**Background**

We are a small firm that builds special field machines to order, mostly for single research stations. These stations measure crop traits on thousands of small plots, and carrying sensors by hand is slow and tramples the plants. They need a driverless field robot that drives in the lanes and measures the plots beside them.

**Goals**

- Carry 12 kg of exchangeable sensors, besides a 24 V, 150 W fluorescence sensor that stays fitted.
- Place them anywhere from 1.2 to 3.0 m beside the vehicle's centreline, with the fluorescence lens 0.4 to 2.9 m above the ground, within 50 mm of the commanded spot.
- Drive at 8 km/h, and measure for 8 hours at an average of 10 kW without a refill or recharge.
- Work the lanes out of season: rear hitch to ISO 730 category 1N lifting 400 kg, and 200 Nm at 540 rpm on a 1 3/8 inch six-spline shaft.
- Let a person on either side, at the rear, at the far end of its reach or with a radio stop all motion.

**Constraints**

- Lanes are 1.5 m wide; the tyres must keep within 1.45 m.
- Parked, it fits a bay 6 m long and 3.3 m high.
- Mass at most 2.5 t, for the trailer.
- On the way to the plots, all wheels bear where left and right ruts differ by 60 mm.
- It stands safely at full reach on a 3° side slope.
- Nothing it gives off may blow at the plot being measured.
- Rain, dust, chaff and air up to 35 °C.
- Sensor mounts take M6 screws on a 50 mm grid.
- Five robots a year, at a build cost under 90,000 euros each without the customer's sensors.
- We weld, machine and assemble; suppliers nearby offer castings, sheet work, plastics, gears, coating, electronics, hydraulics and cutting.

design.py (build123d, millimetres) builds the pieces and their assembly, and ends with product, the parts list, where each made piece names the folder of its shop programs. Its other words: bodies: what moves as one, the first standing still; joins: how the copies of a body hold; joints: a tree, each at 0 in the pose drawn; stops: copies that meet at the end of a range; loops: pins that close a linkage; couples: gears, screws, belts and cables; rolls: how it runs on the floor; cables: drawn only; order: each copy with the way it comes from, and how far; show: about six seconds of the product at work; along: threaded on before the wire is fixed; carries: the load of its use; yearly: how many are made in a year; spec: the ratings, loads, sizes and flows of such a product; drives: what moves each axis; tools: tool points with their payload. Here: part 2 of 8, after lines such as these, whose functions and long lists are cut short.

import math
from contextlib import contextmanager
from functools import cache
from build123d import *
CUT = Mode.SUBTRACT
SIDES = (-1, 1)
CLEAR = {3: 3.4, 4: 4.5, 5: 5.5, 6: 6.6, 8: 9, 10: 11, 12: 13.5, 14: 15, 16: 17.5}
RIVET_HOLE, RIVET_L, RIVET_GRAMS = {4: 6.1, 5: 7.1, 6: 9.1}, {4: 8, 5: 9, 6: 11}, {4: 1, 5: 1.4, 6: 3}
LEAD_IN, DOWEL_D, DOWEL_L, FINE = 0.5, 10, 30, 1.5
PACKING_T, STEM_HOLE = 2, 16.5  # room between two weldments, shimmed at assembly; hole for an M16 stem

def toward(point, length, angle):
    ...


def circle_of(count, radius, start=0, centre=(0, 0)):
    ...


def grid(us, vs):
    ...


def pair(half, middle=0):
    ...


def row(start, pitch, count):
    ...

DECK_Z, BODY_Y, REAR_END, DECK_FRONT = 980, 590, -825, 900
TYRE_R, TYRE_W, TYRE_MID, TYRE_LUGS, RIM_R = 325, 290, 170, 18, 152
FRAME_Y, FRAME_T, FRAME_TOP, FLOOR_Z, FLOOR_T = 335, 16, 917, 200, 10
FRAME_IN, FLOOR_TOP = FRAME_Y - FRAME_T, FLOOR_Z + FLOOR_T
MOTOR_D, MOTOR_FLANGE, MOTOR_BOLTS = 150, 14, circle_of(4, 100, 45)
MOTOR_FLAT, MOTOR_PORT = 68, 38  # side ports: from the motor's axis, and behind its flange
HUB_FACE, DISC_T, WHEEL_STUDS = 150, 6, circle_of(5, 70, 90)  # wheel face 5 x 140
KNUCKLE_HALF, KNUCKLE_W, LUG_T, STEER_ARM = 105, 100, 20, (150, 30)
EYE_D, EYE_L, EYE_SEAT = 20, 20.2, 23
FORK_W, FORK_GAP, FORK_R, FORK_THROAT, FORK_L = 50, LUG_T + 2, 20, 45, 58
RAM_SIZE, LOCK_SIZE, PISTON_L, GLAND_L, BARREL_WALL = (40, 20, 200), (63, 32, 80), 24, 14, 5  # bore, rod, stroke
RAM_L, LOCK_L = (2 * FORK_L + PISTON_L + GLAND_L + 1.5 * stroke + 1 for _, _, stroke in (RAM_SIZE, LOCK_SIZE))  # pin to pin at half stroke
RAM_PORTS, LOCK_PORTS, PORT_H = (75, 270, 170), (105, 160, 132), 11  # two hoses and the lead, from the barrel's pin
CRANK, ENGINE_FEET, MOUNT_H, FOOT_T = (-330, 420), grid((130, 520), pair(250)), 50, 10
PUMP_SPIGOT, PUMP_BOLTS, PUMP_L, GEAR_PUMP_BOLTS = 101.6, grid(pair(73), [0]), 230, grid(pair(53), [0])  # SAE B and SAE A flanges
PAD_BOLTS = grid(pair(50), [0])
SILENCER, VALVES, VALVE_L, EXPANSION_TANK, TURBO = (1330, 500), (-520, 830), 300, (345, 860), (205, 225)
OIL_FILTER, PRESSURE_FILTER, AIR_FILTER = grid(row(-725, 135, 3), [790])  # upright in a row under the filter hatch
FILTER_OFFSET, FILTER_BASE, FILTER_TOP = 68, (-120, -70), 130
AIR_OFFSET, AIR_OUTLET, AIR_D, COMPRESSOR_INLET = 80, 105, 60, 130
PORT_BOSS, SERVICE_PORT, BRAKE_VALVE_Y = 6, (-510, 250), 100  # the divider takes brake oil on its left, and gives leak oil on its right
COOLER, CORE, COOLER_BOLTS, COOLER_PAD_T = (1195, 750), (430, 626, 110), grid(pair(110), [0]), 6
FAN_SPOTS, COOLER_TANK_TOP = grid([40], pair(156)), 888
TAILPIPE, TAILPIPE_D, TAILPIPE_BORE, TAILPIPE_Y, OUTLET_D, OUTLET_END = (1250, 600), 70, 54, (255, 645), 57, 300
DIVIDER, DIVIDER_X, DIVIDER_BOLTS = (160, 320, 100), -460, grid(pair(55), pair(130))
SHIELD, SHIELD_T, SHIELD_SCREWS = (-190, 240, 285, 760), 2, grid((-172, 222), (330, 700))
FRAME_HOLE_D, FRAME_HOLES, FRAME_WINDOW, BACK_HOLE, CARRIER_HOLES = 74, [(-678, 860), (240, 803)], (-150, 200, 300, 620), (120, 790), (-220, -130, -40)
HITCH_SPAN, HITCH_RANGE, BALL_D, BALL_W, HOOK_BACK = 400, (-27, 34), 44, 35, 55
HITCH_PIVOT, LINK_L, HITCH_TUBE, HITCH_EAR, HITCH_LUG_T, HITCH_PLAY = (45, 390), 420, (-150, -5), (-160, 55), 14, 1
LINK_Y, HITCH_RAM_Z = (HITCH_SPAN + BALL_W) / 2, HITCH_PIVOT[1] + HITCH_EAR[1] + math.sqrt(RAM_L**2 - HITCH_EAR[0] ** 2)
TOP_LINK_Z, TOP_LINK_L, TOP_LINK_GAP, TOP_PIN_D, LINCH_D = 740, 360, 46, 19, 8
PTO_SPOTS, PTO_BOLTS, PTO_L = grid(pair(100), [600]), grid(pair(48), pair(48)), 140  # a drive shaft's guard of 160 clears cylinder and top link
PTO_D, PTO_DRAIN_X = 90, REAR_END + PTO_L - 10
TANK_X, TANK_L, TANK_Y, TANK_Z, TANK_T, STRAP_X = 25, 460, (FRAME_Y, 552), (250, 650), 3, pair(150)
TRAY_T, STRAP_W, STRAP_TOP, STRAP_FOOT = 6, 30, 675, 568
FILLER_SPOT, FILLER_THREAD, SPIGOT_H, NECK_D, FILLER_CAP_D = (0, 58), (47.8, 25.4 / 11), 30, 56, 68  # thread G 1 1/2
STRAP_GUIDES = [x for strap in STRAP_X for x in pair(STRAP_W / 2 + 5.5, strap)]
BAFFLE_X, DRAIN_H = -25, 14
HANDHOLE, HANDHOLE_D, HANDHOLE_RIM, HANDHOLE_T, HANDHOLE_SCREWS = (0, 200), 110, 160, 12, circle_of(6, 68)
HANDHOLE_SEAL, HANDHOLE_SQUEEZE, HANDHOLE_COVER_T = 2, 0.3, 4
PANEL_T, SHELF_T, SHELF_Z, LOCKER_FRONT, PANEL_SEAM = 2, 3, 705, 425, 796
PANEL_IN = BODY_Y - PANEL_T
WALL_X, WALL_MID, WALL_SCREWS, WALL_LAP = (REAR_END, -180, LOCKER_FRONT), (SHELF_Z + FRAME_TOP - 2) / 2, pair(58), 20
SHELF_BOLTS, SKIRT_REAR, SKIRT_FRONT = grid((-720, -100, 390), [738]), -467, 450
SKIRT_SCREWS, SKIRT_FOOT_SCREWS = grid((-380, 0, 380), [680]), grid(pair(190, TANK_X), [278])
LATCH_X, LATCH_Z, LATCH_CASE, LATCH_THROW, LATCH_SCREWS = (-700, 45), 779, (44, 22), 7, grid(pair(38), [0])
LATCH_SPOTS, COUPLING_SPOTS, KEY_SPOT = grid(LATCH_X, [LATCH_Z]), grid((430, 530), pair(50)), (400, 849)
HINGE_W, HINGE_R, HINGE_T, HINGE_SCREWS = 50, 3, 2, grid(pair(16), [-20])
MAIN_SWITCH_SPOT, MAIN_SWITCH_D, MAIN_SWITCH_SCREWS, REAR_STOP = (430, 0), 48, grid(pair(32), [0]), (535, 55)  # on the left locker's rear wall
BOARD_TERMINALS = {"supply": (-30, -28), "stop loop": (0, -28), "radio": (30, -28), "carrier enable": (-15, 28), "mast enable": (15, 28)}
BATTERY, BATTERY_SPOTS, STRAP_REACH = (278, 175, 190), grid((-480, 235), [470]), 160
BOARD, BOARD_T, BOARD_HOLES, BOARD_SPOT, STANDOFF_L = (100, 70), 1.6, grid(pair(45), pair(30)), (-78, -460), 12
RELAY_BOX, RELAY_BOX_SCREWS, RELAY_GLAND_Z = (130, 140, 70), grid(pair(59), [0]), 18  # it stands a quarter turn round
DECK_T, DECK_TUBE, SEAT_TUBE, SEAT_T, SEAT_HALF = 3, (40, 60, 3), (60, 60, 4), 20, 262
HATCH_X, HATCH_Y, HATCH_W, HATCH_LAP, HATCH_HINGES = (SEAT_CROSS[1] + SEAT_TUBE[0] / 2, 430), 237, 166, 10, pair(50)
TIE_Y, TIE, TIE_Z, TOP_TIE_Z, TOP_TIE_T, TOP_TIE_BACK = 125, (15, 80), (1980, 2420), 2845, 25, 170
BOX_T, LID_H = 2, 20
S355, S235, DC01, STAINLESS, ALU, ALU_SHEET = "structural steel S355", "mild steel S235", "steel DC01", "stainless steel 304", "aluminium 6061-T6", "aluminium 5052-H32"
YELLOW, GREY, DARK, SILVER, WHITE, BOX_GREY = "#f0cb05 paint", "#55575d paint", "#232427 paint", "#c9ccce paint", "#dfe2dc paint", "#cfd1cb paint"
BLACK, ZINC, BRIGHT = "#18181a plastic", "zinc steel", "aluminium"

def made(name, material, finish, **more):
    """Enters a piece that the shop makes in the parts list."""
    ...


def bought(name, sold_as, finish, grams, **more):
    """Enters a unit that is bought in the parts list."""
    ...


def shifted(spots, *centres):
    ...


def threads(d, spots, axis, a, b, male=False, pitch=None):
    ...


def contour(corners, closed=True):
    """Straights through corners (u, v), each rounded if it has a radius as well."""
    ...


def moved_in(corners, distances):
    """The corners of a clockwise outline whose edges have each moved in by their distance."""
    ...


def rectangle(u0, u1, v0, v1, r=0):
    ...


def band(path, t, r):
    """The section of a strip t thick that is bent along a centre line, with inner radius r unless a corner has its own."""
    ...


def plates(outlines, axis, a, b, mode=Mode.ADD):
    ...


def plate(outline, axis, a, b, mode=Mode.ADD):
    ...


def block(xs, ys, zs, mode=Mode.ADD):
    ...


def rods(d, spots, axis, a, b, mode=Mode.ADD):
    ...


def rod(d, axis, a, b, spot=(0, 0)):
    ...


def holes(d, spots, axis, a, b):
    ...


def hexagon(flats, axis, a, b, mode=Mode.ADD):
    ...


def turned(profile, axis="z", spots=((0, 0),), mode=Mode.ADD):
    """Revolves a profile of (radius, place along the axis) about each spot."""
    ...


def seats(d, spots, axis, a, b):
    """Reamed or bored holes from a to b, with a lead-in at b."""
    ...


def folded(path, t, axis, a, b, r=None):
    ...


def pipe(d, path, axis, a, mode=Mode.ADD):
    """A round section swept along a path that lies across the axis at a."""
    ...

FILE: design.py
def fork(x, way):
    """A fork whose pin lies along z at x, and whose crown lies to this way of it."""
    plate([(x + way * u, v, *r) for u, v, *r in ((FORK_L, -FORK_R), (-FORK_R, -FORK_R, FORK_R), (-FORK_R, FORK_R, FORK_R), (FORK_L, FORK_R))], "z", *pair(FORK_W / 2))
    block(pair(FORK_THROAT, x), pair(FORK_R), pair(FORK_GAP / 2), CUT)
    seats(EYE_D, [(x, 0)], "z", *pair(FORK_W / 2))


@bought("Track rod fork", "forged weld-on fork, pin 20, gap 22", DARK, 620, material=S355)
def make_track_rod_fork():
    with BuildPart() as p:
        fork(0, 1)
    return p.part


def barrel(size, ports):
    """From its fork's pin along x."""
    bore, stem, stroke = size
    out, room = bore / 2 + BARREL_WALL, FORK_L + stroke + PISTON_L
    with BuildPart() as p:
        fork(0, 1)
        turned([(0, FORK_L - 8), (out, FORK_L - 8), (out, room + GLAND_L), (stem / 2 + 0.03, room + GLAND_L), (stem / 2 + 0.03, room), (bore / 2, room), (bore / 2, FORK_L), (0, FORK_L)], "x")
        rods(20, grid(ports[:2], [0]), "z", out - 3, out + PORT_H)
    return p.part


def piston_rod(size, length):
    bore, stem, stroke = size
    foot, neck = FORK_L + stroke / 2, length - FORK_L
    with BuildPart() as p:
        fork(length, -1)
        turned([(0, foot), (bore / 2 - 0.05, foot), (bore / 2 - 0.05, foot + PISTON_L), (stem / 2 - 0.02, foot + PISTON_L), (stem / 2 - 0.02, neck), (0, neck)], "x")
    return p.part


CYLINDER = "double-acting hydraulic cylinder {}/{} x {}, 210 bar, with a fork at each end, check valves and stroke sensor".format(*RAM_SIZE)
LOCK = "axle lock cylinder {}/{} x {}, 250 bar, with a fork at each end, 24 V float valve and overload valves at 210 bar".format(*LOCK_SIZE)


@bought("Cylinder barrel", CYLINDER, DARK, 2500, material=S355)
def make_cylinder_barrel():
    return barrel(RAM_SIZE, RAM_PORTS)


@bought("Cylinder rod", CYLINDER, "chrome", 1400, material="steel C45")
def make_cylinder_rod():
    return piston_rod(RAM_SIZE, RAM_L)


@bought("Lock barrel", LOCK, DARK, 2100, material=S355)
def make_lock_barrel():
    """It floats while the boom is parked. Shut, with the axle's whole load on one wheel, it holds 26 kN: 84 bar pushed, 113 bar pulled."""
    return barrel(LOCK_SIZE, LOCK_PORTS)


@bought("Lock rod", LOCK, "chrome", 1800, material="steel C45")
def make_lock_rod():
    return piston_rod(LOCK_SIZE, LOCK_L)


# ---- Wheels; z points outward from the face that the motor is bolted to
WHEEL_MOTOR = "radial piston wheel motor 398 cm3, 210 bar, with tapered roller bearings, spring-applied brake and speed pickup"
WHEEL = "complete wheel, tractor tyre 26x12.00-12 on rim 10.5x12, 5 x 140"


@bought("Wheel motor", WHEEL_MOTOR, DARK, 26000, material="cast iron")
def make_wheel_motor():
    """Has ports in its end, for a rear wheel, and in a flat on its side, for a steered one; the others are plugged."""
    with BuildPart() as p:
        turned([(0, -110), (MOTOR_D / 2 - 8, -110), (MOTOR_D / 2, -102), (MOTOR_D / 2, 0), (70, 0), (70, 60), (58, 90), (58, 130), (30.05, 130), (30.05, 20), (0, 20)])
        block((MOTOR_FLAT, MOTOR_D / 2), pair(MOTOR_D / 2), (-110, 15 - MOTOR_PORT), CUT)
        plate(rectangle(*pair(92), *pair(92), 20), "z", 0, MOTOR_FLANGE)
        holes(CLEAR[16], MOTOR_BOLTS, "z", 0, MOTOR_FLANGE)
    return p.part


@bought("Wheel hub", WHEEL_MOTOR, "blackened steel", 6000, material="alloy steel 42CrMo4", threads=threads(14, WHEEL_STUDS, "z", HUB_FACE, HUB_FACE + 26, male=True))
def make_wheel_hub():
    with BuildPart() as p:
        turned([(0, 20.2), (30, 20.2), (30, 132), (85, 132), (85, HUB_FACE), (46.4, HUB_FACE), (46.4, HUB_FACE + 14), (45, HUB_FACE + 15), (30, HUB_FACE + 15), (26, HUB_FACE + 40), (0, HUB_FACE + 42)])
        rods(14, WHEEL_STUDS, "z", HUB_FACE, HUB_FACE + 26)
    return p.part


@bought("Rim", WHEEL, "#a9aaa8 paint", 11000, material=S235)
def make_rim():
    a, b = pair(TYRE_W / 2 - 22, TYRE_MID)
    with BuildPart() as p:
        turned(band([(RIM_R + 20, a - 2), (RIM_R - 2, a - 2), (RIM_R - 2, a + 30), (RIM_R - 14, a + 55), (RIM_R - 14, b - 55), (RIM_R - 2, b - 30), (RIM_R - 2, b + 2), (RIM_R + 20, b + 2)], 4, 3))
        turned(band([(46.5, HUB_FACE + DISC_T / 2), (95, HUB_FACE + DISC_T / 2), (115, HUB_FACE + 40), (RIM_R - 15, HUB_FACE + 52)], DISC_T, 10))
        holes(CLEAR[14], WHEEL_STUDS, "z", HUB_FACE, HUB_FACE + DISC_T)
    return p.part


@bought("Tyre", WHEEL, "#4a423a rubber", 22000, material="rubber NR")
def make_tyre():
    """Drawn about its own middle plane, with two staggered rows of slanted lugs."""
    bead, wide, crown = TYRE_W / 2 - 22, TYRE_W / 2, TYRE_R - 26

    def both(half):
        return [(r, -z, *rest) for r, z, *rest in half] + half[::-1]

    with BuildPart() as lugs:
        for side in SIDES:
            with BuildSketch(*[Plane(Rot(0, 0, 360 * (k + side / 4) / TYRE_LUGS) * Plane.YZ.offset(215).location) for k in range(TYRE_LUGS)]) as sketch:
                add(Face(contour([(u, side * z) for u, z in ((-72, -8), (-42, -8), (34, 80), (52, wide), (16, wide), (2, 88))])))
            extrude(sketch.sketch, amount=TYRE_R - 210)
        turned(both([(245, wide - 2), (TYRE_R - 8, wide - 2, 22), (TYRE_R, 50, 400)]) + both([(245, wide - 9), (crown - 5, wide - 9, 46)])[::-1], mode=Mode.INTERSECT)
    with BuildPart() as p:
        outside = both([(RIM_R + 3, bead), (RIM_R + 23, bead), (205, wide, 60), (crown, wide - 3, 48)])
        inside = both([(RIM_R, bead - 3), (RIM_R, bead - 16), (RIM_R + 25, bead - 16), (208, wide - 14, 50), (crown - 14, wide - 16, 38)])
        turned(outside + inside[::-1])
        add(lugs.part)
    return p.part


# ---- Engine, pumps and their services
FOOT_Z = FLOOR_TOP + MOUNT_H - CRANK[1]


@bought("Engine", "four-cylinder turbo diesel 2.0 l 52 kW with intake and charge pipes, 24 V starter, 120 A alternator and remote filters", "#3d4f63 paint", 235000, material="cast iron", threads=threads(12, PUMP_BOLTS, "x", 0, 24))
def make_engine():
    """From the flywheel housing's face along the crankshaft."""
    with BuildPart() as p:
        turned([(0, 0), (110, 0), (180, 45), (180, 90), (0, 90)], "x")
        plate([(-90, -185, 20), (-135, -70), (-135, 60), (-100, 130), (-100, 250), (-112, 250), (-112, 340), (112, 340), (112, 250), (100, 250), (100, 130), (135, 60), (135, -70), (90, -185, 20)], "x", 90, 560)
        plate([(-80, 340), (-70, 400, 25), (70, 400, 25), (80, 340)], "x", 105, 545)
        for x in (130, 520):
            plate([(-280, FOOT_Z), (-280, FOOT_Z + FOOT_T), (-215, FOOT_Z + FOOT_T), (-130, -40), (130, -40), (215, FOOT_Z + FOOT_T), (280, FOOT_Z + FOOT_T), (280, FOOT_Z)], "x", *pair(30, x))
        rods(64, grid(pair(150), [295]), "x", 130, 520)  # manifolds
        rods(40, grid(row(160, 110, 4), [295]), "y", -150, 150)
        rod(130, "x", 270, 400, TURBO)  # turbocharger: compressor behind, turbine ahead
        rod(AIR_D, "x", COMPRESSOR_INLET, 270, TURBO)  # intake pipe
        holes(AIR_D - 4, [TURBO], "x", COMPRESSOR_INLET, 270)
        pipe(50, [(TURBO[0], 270), (TURBO[0], 428, 55), (-170, 428, 55), (-170, 295)], "x", 298)  # charge pipe from the compressor to the inlet manifold
        rod(100, "x", 80, 300, (-170, 30))  # starter
        rod(135, "x", 330, 480, (-160, 150))  # alternator
        rods(130, [(0, 0), (0, 200)], "x", 560, 595)
        plate([(500, -170), (755, -170), (755, -245, 20), (690, -290, 20), (600, -250), (500, -190)], "z", 305, 315)  # service bracket, under the right hatch
        rods(72, grid((640, 716), [-208]), "z", 315, 450)  # oil filter and fuel filter
        turned([(0, 315), (12, 315), (12, 470), (18, 470), (18, 490), (0, 490)], spots=[(680, -268)])  # oil filler with dipstick
        holes(PUMP_SPIGOT + 0.05, [(0, 0)], "x", 0, 12)
        holes(12, PUMP_BOLTS, "x", 0, 24)
        holes(CLEAR[12], ENGINE_FEET, "z", FOOT_Z, FOOT_Z + FOOT_T)
    return p.part


@bought("Engine mount", "rubber-metal mount 60 x 50, M12 both ends", "black rubber", 380, threads=threads(12, [(0, 0)], "z", 0, 18) + threads(12, [(0, 0)], "z", MOUNT_H, MOUNT_H - 18))
def make_engine_mount():
    with BuildPart() as p:
        turned([(6, 0), (30, 0), (30, 4), (24, MOUNT_H / 2, 40), (30, MOUNT_H - 4), (30, MOUNT_H), (6, MOUNT_H), (6, MOUNT_H - 18), (0, MOUNT_H - 18), (0, 18), (6, 18)])
    return p.part


@bought("Drive pump", "variable axial piston pump 45 cm3 with coupling, port block, charge relief at 25 bar, brake release valve and 24 V control, SAE B", DARK, 31000, material="cast iron", threads=threads(10, GEAR_PUMP_BOLTS, "x", -PUMP_L, 20 - PUMP_L))
def make_drive_pump():
    with BuildPart() as p:
        rod(PUMP_SPIGOT, "x", 0, 9)
        plate(rectangle(*pair(90), *pair(58), 35), "x", -14, 0)
        plate(rectangle(*pair(60), *pair(75), 30), "x", 30 - PUMP_L, -14)
        plate(rectangle(*pair(70), *pair(60), 15), "x", -PUMP_L, 30 - PUMP_L)
        block((-170, -70), pair(40), (75, 115))
        block(pair(20, SERVICE_PORT[0] - CRANK[0]), (60, BRAKE_VALVE_Y), pair(25))  # brake release valve, fed from the charge gallery
        holes(CLEAR[12], PUMP_BOLTS, "x", -14, 0)
        holes(10, GEAR_PUMP_BOLTS, "x", -PUMP_L, 20 - PUMP_L)
    return p.part


@bought("Working pumps", "tandem gear pump with one inlet, 22 cm3 for the valves and 7 cm3 for the charge, 210 bar, SAE A", BRIGHT, 7500, material=ALU)
def make_working_pumps():
    with BuildPart() as p:
        plate(rectangle(*pair(66), *pair(45), 25), "x", -12, 0)
        plate(rectangle(*pair(40), *pair(52), 25), "x", -170, -12)
        plate(rectangle(*pair(42), *pair(55), 15), "x", -108, -96)
        holes(CLEAR[10], GEAR_PUMP_BOLTS, "x", -12, 0)
    return p.part


PAD_THREADS = threads(8, PAD_BOLTS, "y", 0, -16)


def mounting_pad():
    """What hangs on a frame side has a pad on y = 0 and lies toward -y."""
    block(pair(65), (-20, 0), pair(22))
    holes(8, PAD_BOLTS, "y", -16, 0)


@bought("Air filter", "dry air filter 4 m3/min with side outlet 60, twist-off cover and bracket", BLACK, 2600, threads=PAD_THREADS)
def make_air_filter():
    """It stands with its cover on top, and its outlet in line with the compressor."""
    axis, outlet = (0, -AIR_OFFSET), (TURBO[0] - FRAME_IN, CRANK[1] + TURBO[1] - AIR_FILTER[1])
    with BuildPart() as p:
        turned([(0, 170), (72, 170), (78, 164), (78, 130), (72, 130), (72, -195, 15), (0, -195)], spots=[axis])
        rod(AIR_D, "x", 0, AIR_OUTLET, outlet)
        rod(AIR_D, "y", -AIR_OFFSET, -AIR_OFFSET - AIR_OUTLET)
        holes(AIR_D - 4, [outlet], "x", 0, AIR_OUTLET)
        holes(AIR_D - 4, [(0, 0)], "y", -AIR_OFFSET, -AIR_OFFSET - AIR_OUTLET)
        mounting_pad()
    return p.part


@bought("Silencer", "insulated exhaust silencer 150 x 480 with spark arrester, outlet elbow 57 and bracket", "stainless steel", 11000, threads=PAD_THREADS)
def make_silencer():
    """Its outlet turns to the left, under the cooler."""
    (x, z), y, end = (a - b for a, b in zip(TAILPIPE, SILENCER)), -190, OUTLET_END - FRAME_IN
    reach = math.hypot(x, z)
    with BuildPart() as elbow:
        pipe(OUTLET_D, [(y, 50), (y, reach, 50), (end, reach)], "x", 0)
        holes(TAILPIPE_BORE, [(0, reach)], "y", end - 100, end)
    with BuildPart() as p:
        turned([(0, -20), (75, -20, 15), (75, -500, 15), (0, -500)], "y")
        add(elbow.part, rotation=(0, math.degrees(math.atan2(x, z)), 0))
        rod(56, "x", -95, -60, (-80, 0))
        mounting_pad()
    return p.part


@bought("Tailpipe", "double-walled insulated tailpipe 70 x 390, bore 54, with slit socket 57 and band clamp", "stainless steel", 1400, material=STAINLESS)
def make_tailpipe():
    """Blows level to the left: away from the plots, the boom, its clamps and the cooler's intake."""
    (start, end), out, socket, bore = TAILPIPE_Y, TAILPIPE_D / 2, OUTLET_D / 2, TAILPIPE_BORE / 2
    band_y = (start + 5, start + 30)
    with BuildPart() as p:
        turned([(socket, start), (socket + 1.5, start), (socket + 1.5, OUTLET_END), (out, OUTLET_END + 8), (out, end - 8), (bore + 1.5, end), (bore, end), (bore, OUTLET_END), (socket, OUTLET_END)], "y")
        turned(rectangle(socket + 1, socket + 3.5, *band_y), "y")
        block(pair(12), band_y, (socket + 1, socket + 15))
    return p.part


@bought("Valve block", "nine-section proportional valve block, 24 V coils, with 6 l/min priority for the steering, series spools for the two take-offs, holding valves and relief at 210 bar, 180 for the lift", ZINC, 19000, material="cast iron", threads=PAD_THREADS)
def make_valve_block():
    with BuildPart() as p:
        block(pair(60), (-VALVE_L, -20), pair(45))
        rods(26, grid(row(-45, -30, 9), [0]), "x", -115, 115)
        mounting_pad()
    return p.part


def top_loading_filter(d):
    """The ports lie in its base; the lid unscrews, and the element lifts out through the hatch."""
    r, (low, high) = d / 2, FILTER_BASE
    block(pair(48), pair(48, -FILTER_OFFSET), FILTER_BASE)
    block(pair(20), (-FILTER_OFFSET, -10), (low, 22))
    turned([(0, high), (r, high), (r, FILTER_TOP - 20), (r + 3, FILTER_TOP - 20), (r + 3, FILTER_TOP, 4), (0, FILTER_TOP)], spots=[(0, -FILTER_OFFSET)])
    plate(circle_of(6, 18, centre=(0, -FILTER_OFFSET)), "z", FILTER_TOP, FILTER_TOP + 16)
    mounting_pad()


@bought("Oil filter", "top-loading return filter 10 um, 100 l/min, 12 bar, with screw lid and bypass at 1.7 bar", BRIGHT, 2400, threads=PAD_THREADS)
def make_oil_filter():
    with BuildPart() as p:
        top_loading_filter(90)
    return p.part


@bought("Pressure filter", "top-loading high-pressure filter 10 um, 90 l/min, 420 bar, with iron base, screw lid and bypass", DARK, 6500, material="ductile iron", threads=PAD_THREADS)
def make_pressure_filter():
    with BuildPart() as p:
        top_loading_filter(78)
    return p.part


@bought("Flow divider", "four-way flow divider and combiner 120 l/min, 350 bar, with 24 V bypass for turns and two separate galleries for brake and leak oil", ZINC, 24000, material="ductile iron", threads=threads(10, DIVIDER_BOLTS, "z", 0, 20))
def make_flow_divider():
    """Gives each wheel its quarter of the oil, so that one without grip can neither spin nor let the others run."""
    length, width, height = DIVIDER
    with BuildPart() as p:
        plate(rectangle(*pair(length / 2), *pair(width / 2), 6), "z", 0, height)
        rod(28, "y", *pair(width / 2 + PORT_BOSS), (SERVICE_PORT[0] - DIVIDER_X, SERVICE_PORT[1] - FLOOR_TOP))
        holes(10, DIVIDER_BOLTS, "z", 0, 20)
    return p.part


@bought("Cooler", "combined water and oil cooler 60 kW with vent nipple, water and oil temperature sensors, chaff screen and two shrouded, guarded fans 24 V 500 W", "#303236 paint", 36000, threads=[t for s in SIDES for t in threads(8, COOLER_BOLTS, "y", s * CORE[1] / 2, s * (CORE[1] / 2 - 16))])
def make_cooler():
    """The fans draw 1.6 m3/s up through it, which 52 kW warm by 28 K. Its top tank vents to the expansion tank."""
    length, width, depth = CORE
    with BuildPart() as p:
        block(pair(length / 2), pair(width / 2), pair(depth / 2))
        rods(305, FAN_SPOTS, "z", depth / 2, depth / 2 + 45)
        plates([[toward(fan, r, a + da) for r, da in ((50, 5), (145, 3), (145, 37), (50, 30))] for fan in FAN_SPOTS for a in row(0, 40, 9)], "z", depth / 2 + 20, depth / 2 + 45, CUT)
        block((-length / 2, 85 - length / 2), pair(230), (depth / 2, COOLER_TANK_TOP - COOLER[1]))
        plates([rectangle(*pair(length / 2 - 20), y, y + 12) for y in row(-276, 30, 19)], "z", -depth / 2, 10 - depth / 2, CUT)
        for s in SIDES:
            holes(8, COOLER_BOLTS, "y", s * width / 2, s * (width / 2 - 16))
    return p.part


@bought("Expansion tank", "coolant expansion tank 2.3 l with pressure cap 1 bar and bracket", "#e6e4da plastic", 700, material="PP", threads=PAD_THREADS)
def make_expansion_tank():
    """The water's highest point; its cap stands free in the middle of the left hatch."""
    cap = (0, HATCH_Y - FRAME_IN)
    with BuildPart() as p:
        plate(rectangle(*pair(65), -190, -20, 12), "z", -25, 80)
        turned([(0, 80), (20, 80), (20, 90), (28, 90), (28, 110, 4), (0, 110)], spots=[cap])
        holes(10, circle_of(8, 31, centre=cap), "z", 90, 110)
        mounting_pad()
    return p.part


@bought("Cooler pad", f"rubber washer 40 x 9 x {COOLER_PAD_T} with steel sleeve", "black rubber", 12, material="rubber NBR")
def make_cooler_pad():
    with BuildPart() as p:
        rod(40, "z", 0, COOLER_PAD_T)
        holes(CLEAR[8], [(0, 0)], "z", 0, COOLER_PAD_T)
    return p.part


@made("Heat shield", STAINLESS, "stainless steel")
def make_heat_shield():
    """Covers the frame's window between turbocharger and fuel tank; air rises on both of its sides."""
    with BuildPart() as p:
        plate(rectangle(*SHIELD, 10), "y", -SHIELD_T, 0)
        holes(CLEAR[6], SHIELD_SCREWS, "y", -SHIELD_T, 0)
        holes(18, shifted(FUEL_PORTS, (TANK_X, TANK_Z[0])), "y", -SHIELD_T, 0)
    return p.part


# ---- Tanks; their origin lies under their middle
TANK_W, TANK_H = TANK_Y[1] - TANK_Y[0], TANK_Z[1] - TANK_Z[0]
FUEL_PORTS, OIL_PORTS, NIPPLE_L, ELBOW, ELBOW_BORE = grid(pair(70), [110]), [(-70, 80), (70, 250), (130, 202)], 26, (-45, 55), 32  # oil: suction, return, leak oil
FILLERS = shifted([FILLER_SPOT], *grid([TANK_X], pair(sum(TANK_Y) / 2)))


def filler_thread(spot, z, male):
    return threads(FILLER_THREAD[0], [spot], "z", z + SPIGOT_H - 20, z + SPIGOT_H, male, FILLER_THREAD[1])

@bought("Fuel tank", "polyethylene fuel tank 36 l with G 1 1/2 spigot, two hose nipples and level gauge", "#2a2a2c plastic", 4200, material="HDPE", threads=filler_thread(FILLER_SPOT, TANK_H, True))
def make_fuel_tank():
    with BuildPart() as p:
        plate(rectangle(*pair(TANK_W / 2), 0, TANK_H, 12), "x", *pair(TANK_L / 2))
        rod(FILLER_THREAD[0], "z", TANK_H, TANK_H + SPIGOT_H, FILLER_SPOT)
        rods(11, FUEL_PORTS, "y", -TANK_W / 2, -TANK_W / 2 - NIPPLE_L)
        plates([rectangle(*pair(5, x), *pair(70)) for x in STRAP_GUIDES], "z", TANK_H, TANK_H + 5)
        plate(rectangle(*pair(TANK_W / 2 - 6), 6, TANK_H - 6, 6), "x", *pair(TANK_L / 2 - 6), CUT)
        holes(5.5, FUEL_PORTS, "y", -TANK_W / 2 - NIPPLE_L, 6 - TANK_W / 2)
        holes(38, [FILLER_SPOT], "z", TANK_H - 6, TANK_H + SPIGOT_H)
    return p.part


@made("Oil tank shell", S235, DARK)
def make_oil_tank_shell():
    """Floor and inner side."""
    side = (TANK_W - TANK_T) / 2
    with BuildPart() as p:
        folded([(TANK_T - TANK_W / 2, TANK_T / 2), (side, TANK_T / 2), (side, TANK_H - TANK_T)], TANK_T, "x", *pair(TANK_L / 2))
        holes(ELBOW_BORE, OIL_PORTS, "y", TANK_W / 2 - TANK_T, TANK_W / 2)
        holes(20, [(0, 0)], "z", 0, TANK_T)
    return p.part


@made("Oil tank end", S235, DARK)
def make_oil_tank_end():
    side, top = TANK_W / 2 - TANK_T, TANK_H - TANK_T
    with BuildPart() as p:
        plate([(-side, top, TANK_T), (side, top), (side, TANK_T, TANK_T), (-side, TANK_T)], "x", *pair(TANK_T / 2))
    return p.part


@made("Oil tank top", S235, DARK)
def make_oil_tank_top():
    """Top and outer side; the seam that lies against the frame is bevelled and dressed flush."""
    side, top = (TANK_W - TANK_T) / 2, TANK_H - TANK_T / 2
    with BuildPart() as p:
        folded([(-side, 0), (-side, top), (TANK_W / 2, top)], TANK_T, "x", *pair(TANK_L / 2))
        holes(38, [FILLER_SPOT], "z", TANK_H - TANK_T, TANK_H)
        holes(HANDHOLE_D, [HANDHOLE], "y", -TANK_W / 2, TANK_T - TANK_W / 2)
    return p.part


@made("Oil tank baffle", S235, DARK)
def make_oil_tank_baffle():
    """The returning oil has to go round its outer edge to reach the suction port."""
    side = TANK_W / 2 - TANK_T
    with BuildPart() as p:
        plate([(-40, TANK_T), (-40, 340), (side, 340), (side, TANK_T + 12), (side - 12, TANK_T)], "x", *pair(TANK_T / 2))
    return p.part


def handhole_disc(t, screw_hole, bore=0):
    with BuildPart() as p:
        rod(HANDHOLE_RIM, "z", 0, t)
        holes(screw_hole, HANDHOLE_SCREWS, "z", 0, t)
        if bore:
            holes(bore, [(0, 0)], "z", 0, t)
    return p.part


@made("Handhole ring", S235, DARK)
def make_handhole_ring():
    """The tank is cleaned through it; the wall shuts its tapped holes from behind."""
    return handhole_disc(HANDHOLE_T, 6, HANDHOLE_D)


@bought("Handhole gasket", f"flat NBR gasket {HANDHOLE_RIM} x {HANDHOLE_D} x {HANDHOLE_SEAL} with six holes", "black rubber", 25, material="rubber NBR")
def make_handhole_gasket():
    return handhole_disc(HANDHOLE_SEAL, CLEAR[6], HANDHOLE_D)


@made("Handhole cover", S235, DARK)
def make_handhole_cover():
    return handhole_disc(HANDHOLE_COVER_T, CLEAR[6])


@bought("Drain socket", "weld socket M16 x 1.5", DARK, 55, material=S235, threads=threads(16, [(0, 0)], "z", 0, DRAIN_H, pitch=FINE))
def make_drain_socket():
    with BuildPart() as p:
        rod(30, "z", 0, DRAIN_H)
        holes(16, [(0, 0)], "z", 0, DRAIN_H)
    return p.part


@bought("Drain plug", "magnetic drain plug M16 x 1.5 with sealing ring", ZINC, 35, threads=threads(16, [(0, 0)], "z", 0, -12, True, FINE))
def make_drain_plug():
    with BuildPart() as p:
        turned([(0, -12), (8, -12), (8, 0), (11, 0), (11, 5), (0, 5)])
        hexagon(8, "z", -2, 5, CUT)
    return p.part


@made("Strap guide", S235, DARK)
def make_strap_guide():
    with BuildPart() as p:
        block(pair(5), pair(70), (0, 5))
    return p.part


@bought("Filler spigot", "weld nipple G 1 1/2 x 30", DARK, 140, material=S235, threads=filler_thread((0, 0), 0, True))
def make_filler_spigot():
    with BuildPart() as p:
        rod(FILLER_THREAD[0], "z", 0, SPIGOT_H)
        holes(38, [(0, 0)], "z", 0, SPIGOT_H)
    return p.part


@bought("Filler neck", "filler neck G 1 1/2 x 320 with gasket, strainer and flush breather cap with dipstick", BLACK, 420, material="PA6", threads=filler_thread((0, 0), 0, False))
def make_filler_neck():
    """Rises through the locker; the tank is filled from the deck."""
    thread, out, cap, top = FILLER_THREAD[0] / 2, NECK_D / 2, FILLER_CAP_D / 2, DECK_Z + 3 - TANK_Z[1]
    with BuildPart() as p:
        turned([(thread, SPIGOT_H - 20), (out, SPIGOT_H - 20), (out, top - 25), (cap, top - 25), (cap, top), (cap - 6, top), (cap - 6, top - 14), (0, top - 14), (0, top - 20), (19, top - 20), (19, SPIGOT_H), (thread, SPIGOT_H)])
        block(pair(cap - 4), pair(4), (top - 14, top))
    return p.part


@bought("Tank elbow", "weld elbow 90 degrees with hose tail, bore 32", DARK, 260, material=S235)
def make_tank_elbow():
    path = [(0, 0), (0, ELBOW[1], 40), ELBOW]
    with BuildPart() as p:
        pipe(ELBOW_BORE + 6, path, "z", 0)
        pipe(ELBOW_BORE, path, "z", 0, CUT)
    return p.part


@made("Tank strap", S235, ZINC)
def make_tank_strap():
    t = 2
    with BuildPart() as p:
        folded([(FRAME_Y + t / 2, STRAP_TOP + 14), (FRAME_Y + t / 2, TANK_Z[1] + t / 2), (TANK_Y[1] + t / 2, TANK_Z[1] + t / 2), (TANK_Y[1] + t / 2, TANK_Z[0] + t / 2), (STRAP_FOOT + 7, TANK_Z[0] + t / 2)], t, "x", *pair(STRAP_W / 2))
        holes(CLEAR[6], [(0, STRAP_TOP)], "y", FRAME_Y, FRAME_Y + t)
        holes(CLEAR[6], [(0, STRAP_FOOT)], "z", TANK_Z[0], TANK_Z[0] + t)
    return p.part


# ---- Hitch and power take-offs
def hitch_lug(t):
    plate([(HITCH_PIVOT[0], -34), (HITCH_PIVOT[0], 34), (-28, 27, 25), (-28, -27, 25)], "y", *pair(t / 2))


@made("Hitch lug", S355, DARK)
def make_hitch_lug():
    """Each lower link lies between two."""
    with BuildPart() as p:
        hitch_lug(HITCH_LUG_T)
        seats(EYE_D, [(0, 0)], "y", *pair(HITCH_LUG_T / 2))
    return p.part


@made("Hitch cylinder lug", S355, DARK)
def make_hitch_cylinder_lug():
    with BuildPart() as p:
        hitch_lug(LUG_T)
        seats(EYE_SEAT, [(0, 0)], "y", *pair(LUG_T / 2))
    return p.part


@made("Top link lug", S355, DARK)
def make_top_link_lug():
    with BuildPart() as p:
        hitch_lug(HITCH_LUG_T)
        holes(TOP_PIN_D + 0.3, [(0, 0)], "y", *pair(HITCH_LUG_T / 2))
    return p.part


@made("Lower link", S355, DARK)
def make_lower_link():
    """The cylinder takes the left one by its ear."""
    t, end, (x, z) = pair(LUG_T / 2), HOOK_BACK - LINK_L, HITCH_EAR
    ear = [(x - 55, z - 15, 30), (x - 24, z + 28, 24), (x + 24, z + 28, 24), (x + 48, z - 15, 30)]
    with BuildPart() as p:
        plate([(30, 30, 27), (30, -30, 27), (HITCH_TUBE[0], -50, 150), (end, -28), (end, 22), *ear], "y", *t)
        seats(EYE_SEAT, [(0, 0), HITCH_EAR], "y", *t)
    return p.part


@made("Hitch tube", S355, DARK)
def make_hitch_tube():
    ends = pair(LINK_Y - LUG_T / 2)
    with BuildPart() as p:
        rod(60, "y", *ends)
        holes(50, [(0, 0)], "y", *ends)
    return p.part


HOOK = "weld-on lower link catch hook with spring latch and ball, ISO 730 category 1"


@bought("Catch hook", HOOK, DARK, 1200, material=S355)
def make_catch_hook():
    """The ball is put on the implement's pin; the hook takes it from below, and the latch springs over it."""
    with BuildPart() as p:
        plate([(HOOK_BACK, -34), (-42, -44, 36), (-42, 34, 5), (-28, 34), (-14, 12), (4, 16), (14, 52, 5), (36, 52, 8), (HOOK_BACK, 28)], "y", *pair(13))
        Sphere(BALL_D / 2 + 0.05, rotation=(90, 0, 0), mode=CUT)
    return p.part


@bought("Hitch ball", HOOK, ZINC, 220, material="steel C45")
def make_hitch_ball():
    with BuildPart() as p:
        Sphere(BALL_D / 2, rotation=(90, 0, 0))
        block(pair(BALL_D), pair(BALL_W / 2), pair(BALL_D), Mode.INTERSECT)
        holes(22.4, [(0, 0)], "y", *pair(BALL_W / 2))  # category 1 lower link pin, 22
    return p.part


@bought("Top link", "turnbuckle top link 360 to 520 with spanner hexagon and ball ends, ISO 730 category 1", ZINC, 2100, material="steel C45")
def make_top_link():
    """Without an implement it is wound in and hangs from its pin; it swings out past the cross tube when the hitch is down."""
    eyes, middle = grid([0], (0, -TOP_LINK_L)), -TOP_LINK_L / 2
    half = [(0, TOP_LINK_L / 2 - 20), (10, TOP_LINK_L / 2 - 20), (10, 125), (16, 120)]
    with BuildPart() as p:
        turned([(r, middle + z) for r, z in half] + [(r, middle - z) for r, z in half[::-1]])
        hexagon(36, "z", *pair(15, middle))
        rods(56, eyes, "y", *pair(12))
        rods(30, eyes, "y", *pair(22))
        holes(TOP_PIN_D + 0.3, eyes, "y", *pair(22))
    return p.part


LINCH_AT = TOP_LINK_GAP + 2 * HITCH_LUG_T + LINCH_D / 2 + 0.5


@bought("Top link pin", "top link pin 19 x 75, ISO 730 category 1", ZINC, 230, material="steel C45")
def make_top_link_pin():
    r, end = TOP_PIN_D / 2, -LINCH_AT - 12
    with BuildPart() as p:
        turned([(0, end), (r - 2, end), (r, end + 4), (r, 0), (14, 0), (14, 8), (0, 8)])
        holes(LINCH_D + 0.2, [(0, -LINCH_AT)], "y", *pair(r))
    return p.part


@bought("Linch pin", "linch pin DIN 11023 8 x 42 with spring clip", ZINC, 30, material="spring steel")
def make_linch_pin():
    """Its ring, which snaps over the pin's end, is left out"""
    with BuildPart() as p:
        turned([(0, -42), (LINCH_D / 2 - 1, -42), (LINCH_D / 2, -39), (LINCH_D / 2, 0), (0, 0)])
        plate(rectangle(*pair(7), *pair(LINCH_D / 2 + 0.3), 2), "z", 0, 10)
    return p.part


PTO = "hydraulic power take-off, orbital motor 80 cm3 with case drain, 540 rpm, 1 3/8 inch shaft with six splines"
PTO_BOSS = 76


@bought("Take-off motor", PTO, DARK, 11000, material="cast iron", threads=threads(PTO_BOSS, [(0, 0)], "z", 20, 35, True, 2))
def make_take_off_motor():
    with BuildPart() as p:
        plate(rectangle(*pair(62), *pair(62), 12), "z", 0, 12)
        turned([(0, -PTO_L), (PTO_D / 2, -PTO_L), (PTO_D / 2, 0), (PTO_BOSS / 2, 0), (PTO_BOSS / 2, 35), (17.55, 35), (17.55, -30), (0, -30)])
        holes(35.1, [(0, 0)], "z", 0, 12)
        holes(CLEAR[10], PTO_BOLTS, "z", 0, 12)
    return p.part


@bought("Take-off shaft", PTO, "steel", 1000, material="case-hardening steel 16MnCr5")
def make_take_off_shaft():
    with BuildPart() as p:
        turned([(0, -29.8), (17.45, -29.8), (17.45, 112), (14.5, 118), (0, 118)])
        plates([[toward((0, 0), r, a + da) for r, da in ((14.5, -12), (19, -16), (19, 16), (14.5, 12))] for a in row(0, 60, 6)], "z", 42, 118, CUT)
    return p.part


@bought("Take-off cap", "screw-on guard cap for a power take-off", BLACK, 110, material="HDPE", threads=threads(PTO_BOSS, [(0, 0)], "z", 20, 35, False, 2))
def make_take_off_cap():
    r = PTO_BOSS / 2
    with BuildPart() as p:
        turned([(r, 20), (r + 3, 20), (r + 3, 40), (27, 128, 5), (0, 128), (0, 125), (24, 125), (r - 4, 35), (r, 35)])
    return p.part


@bought("Oil coupling", "push-pull hydraulic coupling 1/2 inch ISO 7241-A, bulkhead M16", "#6b6550 paint", 330, material="free-cutting steel 11SMnPb30", threads=threads(16, [(0, 0)], "z", 0, -24, male=True))
def make_oil_coupling():
    with BuildPart() as p:
        turned([(5, -24), (8, -24), (8, 0), (13, 0), (13, 35), (19, 35), (19, 75), (16, 78), (10, 78), (10, 40), (5, 40)])
        hexagon(30, "z", 0, 12)
        holes(10, [(0, 0)], "z", 0, 12)
    return p.part


def grommet(d, wall, lip):
    r, t = d / 2, wall / 2
    half = [(r, t), (r + lip, t), (r + lip / 2, t + 2), (r - 2, t + 2, 1)]
    with BuildPart() as p:
        turned([(u, -v, *rest) for u, v, *rest in half[::-1]] + half)
    return p.part


@bought("Grommet", f"rubber grommet {FRAME_HOLE_D} for a wall of {FRAME_T}", "black rubber", 25, material="rubber EPDM")
def make_grommet():
    return grommet(FRAME_HOLE_D, FRAME_T, 3)


@bought("Filler grommet", f"rubber grommet {FILLER_CAP_D + 4} for a wall of {DECK_T}, bore {FILLER_CAP_D}", "black rubber", 10, material="rubber NBR")
def make_filler_grommet():
    """Seals the deck round a filler neck."""
    return grommet(FILLER_CAP_D + 4, DECK_T, 1.5)


# ---- Lockers and their electrics. A unit's ears lie on z = 0, and its keyed sockets stand on its top; those in the lockers are sealed to IP67.
EAR_T, SOCKET_H = 3, 12
UNITS = {  # size, the spot where it stands, and the number of its sockets
    "Fuse box": ((190, 90, 60), (-590, -480), 8),
    "Vehicle controller": ((240, 140, 50), (-335, -470), 10),
    "Sensor node": ((270, 60, 35), (-480, 620), 11),
    "RTK receiver": ((130, 100, 40), (155, -470), 3),
    "Radio stop": ((110, 80, 45), (340, -470), 3),
    "Boom controller": ((160, 120, 55), (-220, -100), 6),
    "Servo drive": ((80, 150, 75), (90, 60), 3),
    "Converter": ((150, 110, 60), (-220, 100), 3),
    "Measuring computer": ((180, 130, 65), (30, -110), 3),
    "Ethernet switch": ((130, 110, 60), (240, -110), 5),
    "Head switch": ((130, 70, 45), (0, -100), 5),
    "Distributor": ((120, 60, 45), (-48, 50), 0),
    "Terminal rail": ((110, 44, 30), (0, 0), 0),
    "Wire encoder": ((70, 60, 45), (-130, TIE_Z[0]), 0),
}
SERVO_DRIVE_SPOTS = shifted([UNITS["Servo drive"][1]], (0, 0), (150, 0))
HEAD_UNITS = {"RTK receiver": (-20, 80), "Terminal rail": (0, -20), "Head switch": UNITS["Head switch"][1]}


def ears(name, *spots):
    return shifted(grid(pair(UNITS[name][0][0] / 2 + 8), [0]), *(spots or [UNITS[name][1]]))


def sockets(name):
    (_, width, _), _, count = UNITS[name]
    return grid(row(-12 * (count - 1), 24, count), [14 - width / 2])


def unit(name, ribs=0):
    length, width, height = UNITS[name][0]
    with BuildPart() as p:
        plate(rectangle(*pair(length / 2), *pair(width / 2), 5), "z", 0, height)
        plate(rectangle(*pair(length / 2 + 15), *pair(14), 4), "z", 0, EAR_T)
        holes(CLEAR[4], ears(name, (0, 0)), "z", 0, EAR_T)
        if sockets(name):
            rods(16, sockets(name), "z", height, height + SOCKET_H)
        if ribs:
            plates([rectangle(*pair(3, x), 28 - width / 2, width / 2 - 8) for x in row(-6 * (ribs - 1), 12, ribs)], "z", height - 8, height, CUT)
    return p.part


@bought("Fuse box", "sealed fuse box 24 V 250 A with starter relay and a fan relay of 70 A", BLACK, 900)
def make_fuse_box():
    return unit("Fuse box")


@bought("Vehicle controller", "mobile machine controller 24 V, CAN, 24 valve outputs of 3 A, with tilt sensor", BRIGHT, 1400)
def make_vehicle_controller():
    return unit("Vehicle controller", 12)


@bought("Sensor node", "CAN input and output module 24 V, IP67: 4 pulse, 4 analogue, 2 switch and 1 encoder input, 2 valve outputs of 3 A", BLACK, 600)
def make_sensor_node():
    """Inside the frame; it gathers the carrier's feedback on to the vehicle controller's bus."""
    return unit("Sensor node")


@bought("RTK receiver", "RTK satellite receiver 24 V 4 W", "#2d4a78 paint", 450)
def make_rtk_receiver():
    return unit("RTK receiver")


@bought("Radio stop", "radio remote receiver 24 V 3 W with two stop contacts", "#d8741c plastic", 400)
def make_radio_stop():
    return unit("Radio stop")


@bought("Boom controller", "motion controller 24 V 10 W, CAN and Ethernet", BRIGHT, 800)
def make_boom_controller():
    return unit("Boom controller", 8)


@bought("Servo drive", "servo drive 48 V 15 A, 30 A peak, with brake output and safe torque off", BLACK, 700)
def make_servo_drive():
    return unit("Servo drive", 4)


@bought("Converter", "fused DC converter 24 V to 48 V 480 W", BRIGHT, 1500)
def make_converter():
    return unit("Converter", 10)


@bought("Measuring computer", "fanless computer 24 V 40 W", "#303236 paint", 1900)
def make_measuring_computer():
    return unit("Measuring computer", 12)


@bought("Ethernet switch", "five-port gigabit Ethernet switch 24 V 12 W with Power over Ethernet, IEEE 802.3af", "#2f7a52 plastic", 450)
def make_ethernet_switch():
    return unit("Ethernet switch")


@bought("Head switch", "four-port gigabit Ethernet switch 24 V 5 W with a device server for one RS-485 bus", "#2f7a52 plastic", 300)
def make_head_switch():
    return unit("Head switch")


@bought("Distributor", "distribution block 24 V 40 A with six fuses and terminals for the stop circuit", "#9a9c98 plastic", 350)
def make_distributor():
    return unit("Distributor", 9)


@bought("Terminal rail", "rail with 16 spring terminals 20 A", "#9a9c98 plastic", 220)
def make_terminal_rail():
    return unit("Terminal rail", 8)


@bought("Wire encoder", "draw-wire encoder 2500 mm, Ethernet, powered over its lead", BLACK, 450)
def make_wire_encoder():
    return unit("Wire encoder")


@made("Stop board", "FR4", "green")
def make_stop_board():
    """Two relay channels that drop the enables of pump, valves and servo drives"""
    with BuildPart() as p:
        plate(rectangle(*pair(BOARD[0] / 2), *pair(BOARD[1] / 2)), "z", 0, BOARD_T)
        holes(3.2, BOARD_HOLES, "z", 0, BOARD_T)
    return p.part


def relay_glands(s):
    """Each gland faces a terminal of the board."""
    return [(-x, RELAY_GLAND_Z) for x, y in BOARD_TERMINALS.values() if s * y > 0]


def quarter_turn(spots):
    return [(y, -x) for x, y in spots]


@made("Relay box", ALU_SHEET, BOX_GREY)
def make_relay_box():
    """Keeps the stop board dry"""
    with BuildPart() as p:
        box_body(RELAY_BOX)
        holes(4.2, quarter_turn(BOARD_HOLES), "z", 0, BOX_T)
        holes(CLEAR[4], quarter_turn(RELAY_BOX_SCREWS), "z", 0, BOX_T)
        for s in SIDES:
            holes(STEM_HOLE, relay_glands(s), "x", s * RELAY_BOX[0] / 2, s * (RELAY_BOX[0] / 2 - BOX_T))
    return p.part


@made("Relay lid", ALU_SHEET, BOX_GREY)
def make_relay_lid():
    with BuildPart() as p:
        box_lid(RELAY_BOX)
    return p.part


MAIN_SWITCH = "sealed battery main switch 24 V 250 A with flange and lockable handle"


@bought("Main switch", MAIN_SWITCH, BLACK, 260)
def make_main_switch():
    with BuildPart() as p:
        plate(rectangle(*pair(40), *pair(30), 8), "z", 0, 4)
        rod(MAIN_SWITCH_D, "z", -40, 0)
        rods(10, grid(pair(14), [0]), "z", -55, -40)
        holes(16.1, [(0, 0)], "z", -20, 4)
        plate([(-2, -2), (14, -2), (14, 14), (-2, 14)], "z", -20, -14, CUT)  # a quarter turn for the handle's dog
        holes(CLEAR[4], MAIN_SWITCH_SCREWS, "z", 0, 4)
    return p.part


@bought("Main switch handle", MAIN_SWITCH, "#c8433a plastic", 30)
def make_main_switch_handle():
    with BuildPart() as p:
        turned([(0, -19.9), (8, -19.9), (8, 4.1), (22, 4.1), (22, 10), (0, 10)])
        plate(rectangle(*pair(6), *pair(26), 4), "z", 10, 30)
        block((0, 13), pair(2), (-19.9, -14.1))
    return p.part


STEM_THREAD, PANEL_STOP = threads(16, [(0, 0)], "z", 0, -24, male=True), "sealed emergency stop button with two break contacts, 24 V 6 A, M16 stem"


@bought("Key switch", "sealed key switch off, on, start, 24 V 6 A, M16 stem", "chrome", 60, threads=STEM_THREAD)
def make_key_switch():
    with BuildPart() as p:
        turned([(0, -24), (8, -24), (8, 0), (15, 0), (13, 7), (0, 7)])
        block(pair(1), pair(5), (2, 7), CUT)
    return p.part


@bought("Panel stop", PANEL_STOP, "#e8b414 plastic", 40, threads=STEM_THREAD)
def make_panel_stop():
    """At the laptop, on the left side and at the left rear corner"""
    with BuildPart() as p:
        turned([(0, -24), (8, -24), (8, 0), (28, 0), (28, 2), (13, 3), (13, 12), (0, 12)])
    return p.part


@bought("Panel stop button", PANEL_STOP, "#c8433a plastic", 15)
def make_panel_stop_button():
    with BuildPart() as p:
        turned([(0, 12), (11, 12), (11, 18), (20, 20), (20, 30, 6), (0, 33)])
    return p.part


BATTERY_POLES = grid(pair(BATTERY[0] / 2 - 30), [-58])


@bought("Battery", "starter battery 12 V 66 Ah, size L3", BLACK, 17500)
def make_battery():
    length, width, height = BATTERY
    with BuildPart() as p:
        plate(rectangle(*pair(length / 2), *pair(width / 2), 8), "z", 0, height)
        plates([rectangle(*pair(30, x), -width / 2, -30) for x in pair(length / 2 - 30)], "z", height - 25, height, CUT)
        rods(18, BATTERY_POLES, "z", height - 25, height - 6)
        plates([rectangle(*pair(70), *pair(4, y)) for y in pair(STRAP_W / 2 + 4.2)], "z", height, height + 4)
    return p.part


POLE_FUSE_L = 52


@bought("Pole fuse", "battery pole clamp with 250 A fuse and cover", "#b3261e plastic", 130)
def make_pole_fuse():
    with BuildPart() as p:
        plate(rectangle(-POLE_FUSE_L, 15, *pair(15), 6), "z", 0, 22)
        holes(18, [(0, 0)], "z", 0, 19)
    return p.part


@made("Battery strap", S235, ZINC)
def make_battery_strap():
    t = 2
    side, top = (BATTERY[0] + t) / 2 + 2, BATTERY[2] + t / 2
    with BuildPart() as p:
        folded([(-STRAP_REACH - 12, t / 2), (-side, t / 2), (-side, top), (side, top), (side, t / 2), (STRAP_REACH + 12, t / 2)], t, "y", *pair(STRAP_W / 2))
        holes(CLEAR[6], grid(pair(STRAP_REACH), [0]), "z", 0, t)
    return p.part


NEAR_UNITS = ("Fuse box", "Vehicle controller", "RTK receiver", "Radio stop")
NEAR_EARS, BATTERY_SCREWS = [spot for name in NEAR_UNITS for spot in ears(name)], shifted(grid(pair(STRAP_REACH), [0]), *BATTERY_SPOTS)
RELAY_SPOTS = shifted(RELAY_BOX_SCREWS, BOARD_SPOT)


def flap_hinge_screws(s):
    return [(x, s * y) for x, y in shifted(HINGE_SCREWS, *grid(LATCH_X, [BODY_Y]))]


def locker_shelf(s):
    """Bolted to the frame's side; its lip carries the skirt."""
    floor, back, lip, t = SHELF_Z - SHELF_T / 2, s * (FRAME_Y + SHELF_T / 2), s * (PANEL_IN - SHELF_T / 2), (SHELF_Z - SHELF_T, SHELF_Z)
    with BuildPart() as p:
        folded([(back, SHELF_Z + 55), (back, floor), (lip, floor), (lip, SHELF_Z - 40)], SHELF_T, "x", REAR_END, LOCKER_FRONT + SHELF_T)
        block((REAR_END, SKIRT_REAR + 40), (s * (PANEL_IN - 3 * SHELF_T), s * PANEL_IN), (SHELF_Z - 40, SHELF_Z), CUT)
        holes(CLEAR[8], SHELF_BOLTS, "y", s * FRAME_Y, s * (FRAME_Y + SHELF_T))
        holes(RIVET_HOLE[6], SKIRT_SCREWS, "y", s * PANEL_IN, s * (PANEL_IN - SHELF_T))
        holes(NECK_D + 3, [FILLERS[s > 0]], "z", *t)
        holes(RIVET_HOLE[4], flap_hinge_screws(s), "z", *t)
        if s < 0:
            holes(RIVET_HOLE[4], NEAR_EARS + RELAY_SPOTS, "z", *t)
        else:
            holes(RIVET_HOLE[6], BATTERY_SCREWS, "z", *t)
    return p.part


@made("Right shelf", S235, DARK)
def make_right_shelf():
    return locker_shelf(-1)


@made("Left shelf", S235, DARK)
def make_left_shelf():
    return locker_shelf(1)


def locker_wall():
    """Stands on the shelf; the panels are screwed to its forward flange. Alike above and below its middle."""
    edge = PANEL_IN - SHELF_T / 2
    folded([(SHELF_T / 2, FRAME_Y + 12), (SHELF_T / 2, edge), (WALL_LAP + 14, edge)], SHELF_T, "z", *pair(WALL_MID - SHELF_Z))
    holes(RIVET_HOLE[5], grid([WALL_LAP], WALL_SCREWS), "y", PANEL_IN - SHELF_T, PANEL_IN)


@made("Locker end", S235, DARK)
def make_locker_end():
    with BuildPart() as p:
        locker_wall()
    return p.part


@made("Locker divider", S235, DARK)
def make_locker_divider():
    with BuildPart() as p:
        locker_wall()
        plate(rectangle(370, 545, *pair(88), 15), "x", 0, SHELF_T, CUT)
    return p.part


@made("Coupling wall", S235, DARK)
def make_coupling_wall():
    with BuildPart() as p:
        locker_wall()
        holes(STEM_HOLE, COUPLING_SPOTS, "x", 0, SHELF_T)
    return p.part


@made("Switch wall", S235, DARK)
def make_switch_wall():
    with BuildPart() as p:
        locker_wall()
        holes(MAIN_SWITCH_D + 1, [MAIN_SWITCH_SPOT], "x", 0, SHELF_T)
        holes(RIVET_HOLE[4], shifted(MAIN_SWITCH_SCREWS, MAIN_SWITCH_SPOT), "x", 0, SHELF_T)
        holes(STEM_HOLE, [REAR_STOP], "x", 0, SHELF_T)
    return p.part


PANEL_SCREWS = grid([x + WALL_LAP for x in WALL_X[:2]], [WALL_MID + WALL_SCREWS[1]])
HOOD_LATCH_SCREWS = shifted(grid([0], WALL_SCREWS), (LOCKER_FRONT + WALL_LAP, WALL_MID))
PANEL_FACES = pair(PANEL_T / 2)


@made("Side panel", DC01, SILVER)
def make_side_panel():
    """Its front edge follows the fairing."""
    seam = PANEL_SEAM + 1
    with BuildPart() as p:
        plate([(REAR_END, seam), (REAR_END, FRAME_TOP - 1), (650, FRAME_TOP - 1), (540, seam), (454, SHELF_Z), (LOCKER_FRONT, SHELF_Z), (LOCKER_FRONT, seam)], "y", *PANEL_FACES)
        holes(CLEAR[5], PANEL_SCREWS + HOOD_LATCH_SCREWS, "y", *PANEL_FACES)
        holes(STEM_HOLE, [KEY_SPOT], "y", *PANEL_FACES)
    return p.part


@made("Side flap", DC01, YELLOW)
def make_side_flap():
    """Folds down to reach fuses and plugs; it is notched for its hinges and latches."""
    with BuildPart() as p:
        block((REAR_END, LOCKER_FRONT - 2), PANEL_FACES, (SHELF_Z + HINGE_R, PANEL_SEAM - 1))
        plates([rectangle(*pair(HINGE_W / 2 + 1, x), SHELF_Z, SHELF_Z + 2 * HINGE_R + 0.5) for x in LATCH_X], "y", *PANEL_FACES, CUT)
        plates([rectangle(*pair(LATCH_CASE[0] / 2 + 0.3, x), z - LATCH_CASE[1] / 2 - 0.3, PANEL_SEAM) for x, z in LATCH_SPOTS], "y", *PANEL_FACES, CUT)
        holes(RIVET_HOLE[4], shifted(LATCH_SCREWS, *LATCH_SPOTS), "y", *PANEL_FACES)
    return p.part


# Hinge and latch are drawn with y pointing out of the flap and z toward its free edge
HINGE, HINGE_MIDDLE = f"concealed friction hinge {HINGE_W}, 0.5 Nm, with a stop at 90 degrees, one leaf to screw and one to weld", 13


@bought("Hinge base", HINGE, ZINC, 30, material=S235)
def make_hinge_base():
    """The open flap lies on its lip"""
    with BuildPart() as p:
        plate([(-30, -HINGE_R), (-30, HINGE_T - HINGE_R), (0, HINGE_T - HINGE_R), (0, 0), (8, 0), (8, -HINGE_R)], "x", *pair(HINGE_W / 2))
        rod(2 * HINGE_R - 0.2, "x", *pair(HINGE_W / 2))
        block(pair(HINGE_MIDDLE + 0.1), (-5, 3.2), pair(HINGE_R), CUT)
        rod(3, "x", *pair(HINGE_W / 2))
        holes(CLEAR[4], HINGE_SCREWS, "z", -HINGE_R, 0)
    return p.part


@bought("Hinge leaf", HINGE, ZINC, 15, material=S235)
def make_hinge_leaf():
    with BuildPart() as p:
        block(pair(HINGE_MIDDLE), (-PANEL_T - HINGE_T, -PANEL_T), (0, 32))
        rod(2 * HINGE_R - 0.2, "x", *pair(HINGE_MIDDLE))
        holes(3.06, [(0, 0)], "x", *pair(HINGE_MIDDLE))
    return p.part


LATCH, PAWL_HALF, PAWL_Y = "flush slam latch 94 x 30 with sprung sliding pawl", 12, (-PANEL_T - 3.1, -PANEL_T - 0.1)


@bought("Flap latch", LATCH, BLACK, 32)
def make_flap_latch():
    length, height = LATCH_CASE
    with BuildPart() as p:
        plate(rectangle(*pair(47), *pair(15), 4), "y", 0, 4)
        block(pair(length / 2), (-8, 0), pair(height / 2))
        block(pair(PAWL_HALF + 0.1), (PAWL_Y[0] - 0.1, 4), pair(height / 2 - 2), CUT)
        block(pair(PAWL_HALF + 0.1), (PAWL_Y[0] - 0.1, PAWL_Y[1] + 0.1), (0, height / 2), CUT)
        holes(CLEAR[4], LATCH_SCREWS, "y", 0, 4)
    return p.part


@bought("Latch pawl", LATCH, BLACK, 8)
def make_latch_pawl():
    """Reaches 5 up behind the side panel; its ramp lets the flap be pushed shut."""
    top, tip, (back, face) = LATCH_CASE[1] / 2 - 2, PANEL_SEAM + 6 - LATCH_Z, PAWL_Y
    with BuildPart() as p:
        plate([(back, LATCH_THROW - top), (back, tip - 5), (face - 0.5, tip), (face, tip), (face, top), (6, top), (6, LATCH_THROW - top)], "x", *pair(PAWL_HALF))
        block(pair(PAWL_HALF - 2), (0, 6), (LATCH_THROW - top + 2, top - 1), CUT)
    return p.part


def hood_latch(s):
    """Held by the panel's two front screws; its hook lies over the deck's edge. It is drawn shut, in one piece"""
    hook = DECK_Z - WALL_MID + 5
    with BuildPart() as p:
        plate(rectangle(-14, 14, -88, 100, 5), "y", 0, s * 3)
        plate(rectangle(10, 125, 20, 95, 6), "y", 0, s * 3)
        plate(rectangle(62, 120, 25, 90, 6), "y", s * 3, s * 22)
        rod(11, "z", -15, 100, (45, s * 8))
        pipe(10, [(s * 12, 85), (s * 12, hook, 8), (-s * 16, hook)], "x", 95)
        rod(12, "x", 35, 130, (s * 12, 100))
        holes(CLEAR[5], grid([0], WALL_SCREWS), "y", 0, s * 3)
    return p.part


@bought("Right hood latch", "over-centre hood latch with long hook, right hand", "stainless steel", 480, material=STAINLESS)
def make_right_hood_latch():
    return hood_latch(-1)


@bought("Left hood latch", "over-centre hood latch with long hook, left hand", "stainless steel", 480, material=STAINLESS)
def make_left_hood_latch():
    return hood_latch(1)


@made("Skirt", DC01, GREY)
def make_skirt():
    with BuildPart() as p:
        plate([(SKIRT_REAR, SHELF_Z - 2), (SKIRT_FRONT, SHELF_Z - 2), (SKIRT_FRONT - 15, SHELF_Z - 32), (285, 540, 260), (285, TANK_Z[0] - 10, 15), (-210, TANK_Z[0] - 10, 15), (-210, 520, 300), (SKIRT_REAR, SHELF_Z - 12)], "y", *PANEL_FACES)
        holes(CLEAR[6], SKIRT_SCREWS + SKIRT_FOOT_SCREWS, "y", *PANEL_FACES)
    return p.part


def shoulder_section(corners, edges, depth, shoulder, angle, wall, foot):
    """The outline of a drafted plug where its shoulder has turned by angle, or of the skin that lies wall above it."""
    c, s = math.cos(math.radians(max(angle, 0))), math.sin(math.radians(max(angle, 0)))
    z = depth - shoulder * (1 - s) if angle >= 0 else foot
    distances = []
    for draft, width in edges:
        slope = draft + width * s / (shoulder * max(c, 1e-4))
        distances.append(draft * z + width * (1 - c) + wall * (slope * s - math.hypot(1, slope)))
    return Pos(0, 0, z + wall * s) * contour([(x, y, corner[2] + convex * wall * c) for (x, y, convex), corner in zip(moved_in(corners, distances), corners)])


def plug(corners, edges, depth, shoulder, wall, foot):
    sections = [Face(shoulder_section(corners, edges, depth, shoulder, angle, wall, foot)) for angle in (-1, *row(0, 15, 7))]
    loft(sections[:2])
    loft(sections[1:])


def recess(corners, top, depth, ramp, wall):
    """A pocket with gently ramped sides in the plug's top, or in the skin that lies wall above it."""
    creep = wall * math.tan(math.atan(depth / ramp) / 2)
    levels = ((creep, top - depth + wall), (creep - 1.5 * ramp, top + depth / 2 + wall))
    loft([Face(Pos(0, 0, z) * contour([(x, y, corner[2] - convex * d) for (x, y, convex), corner in zip(moved_in(corners, [d] * len(corners)), corners)])) for d, z in levels], mode=CUT)
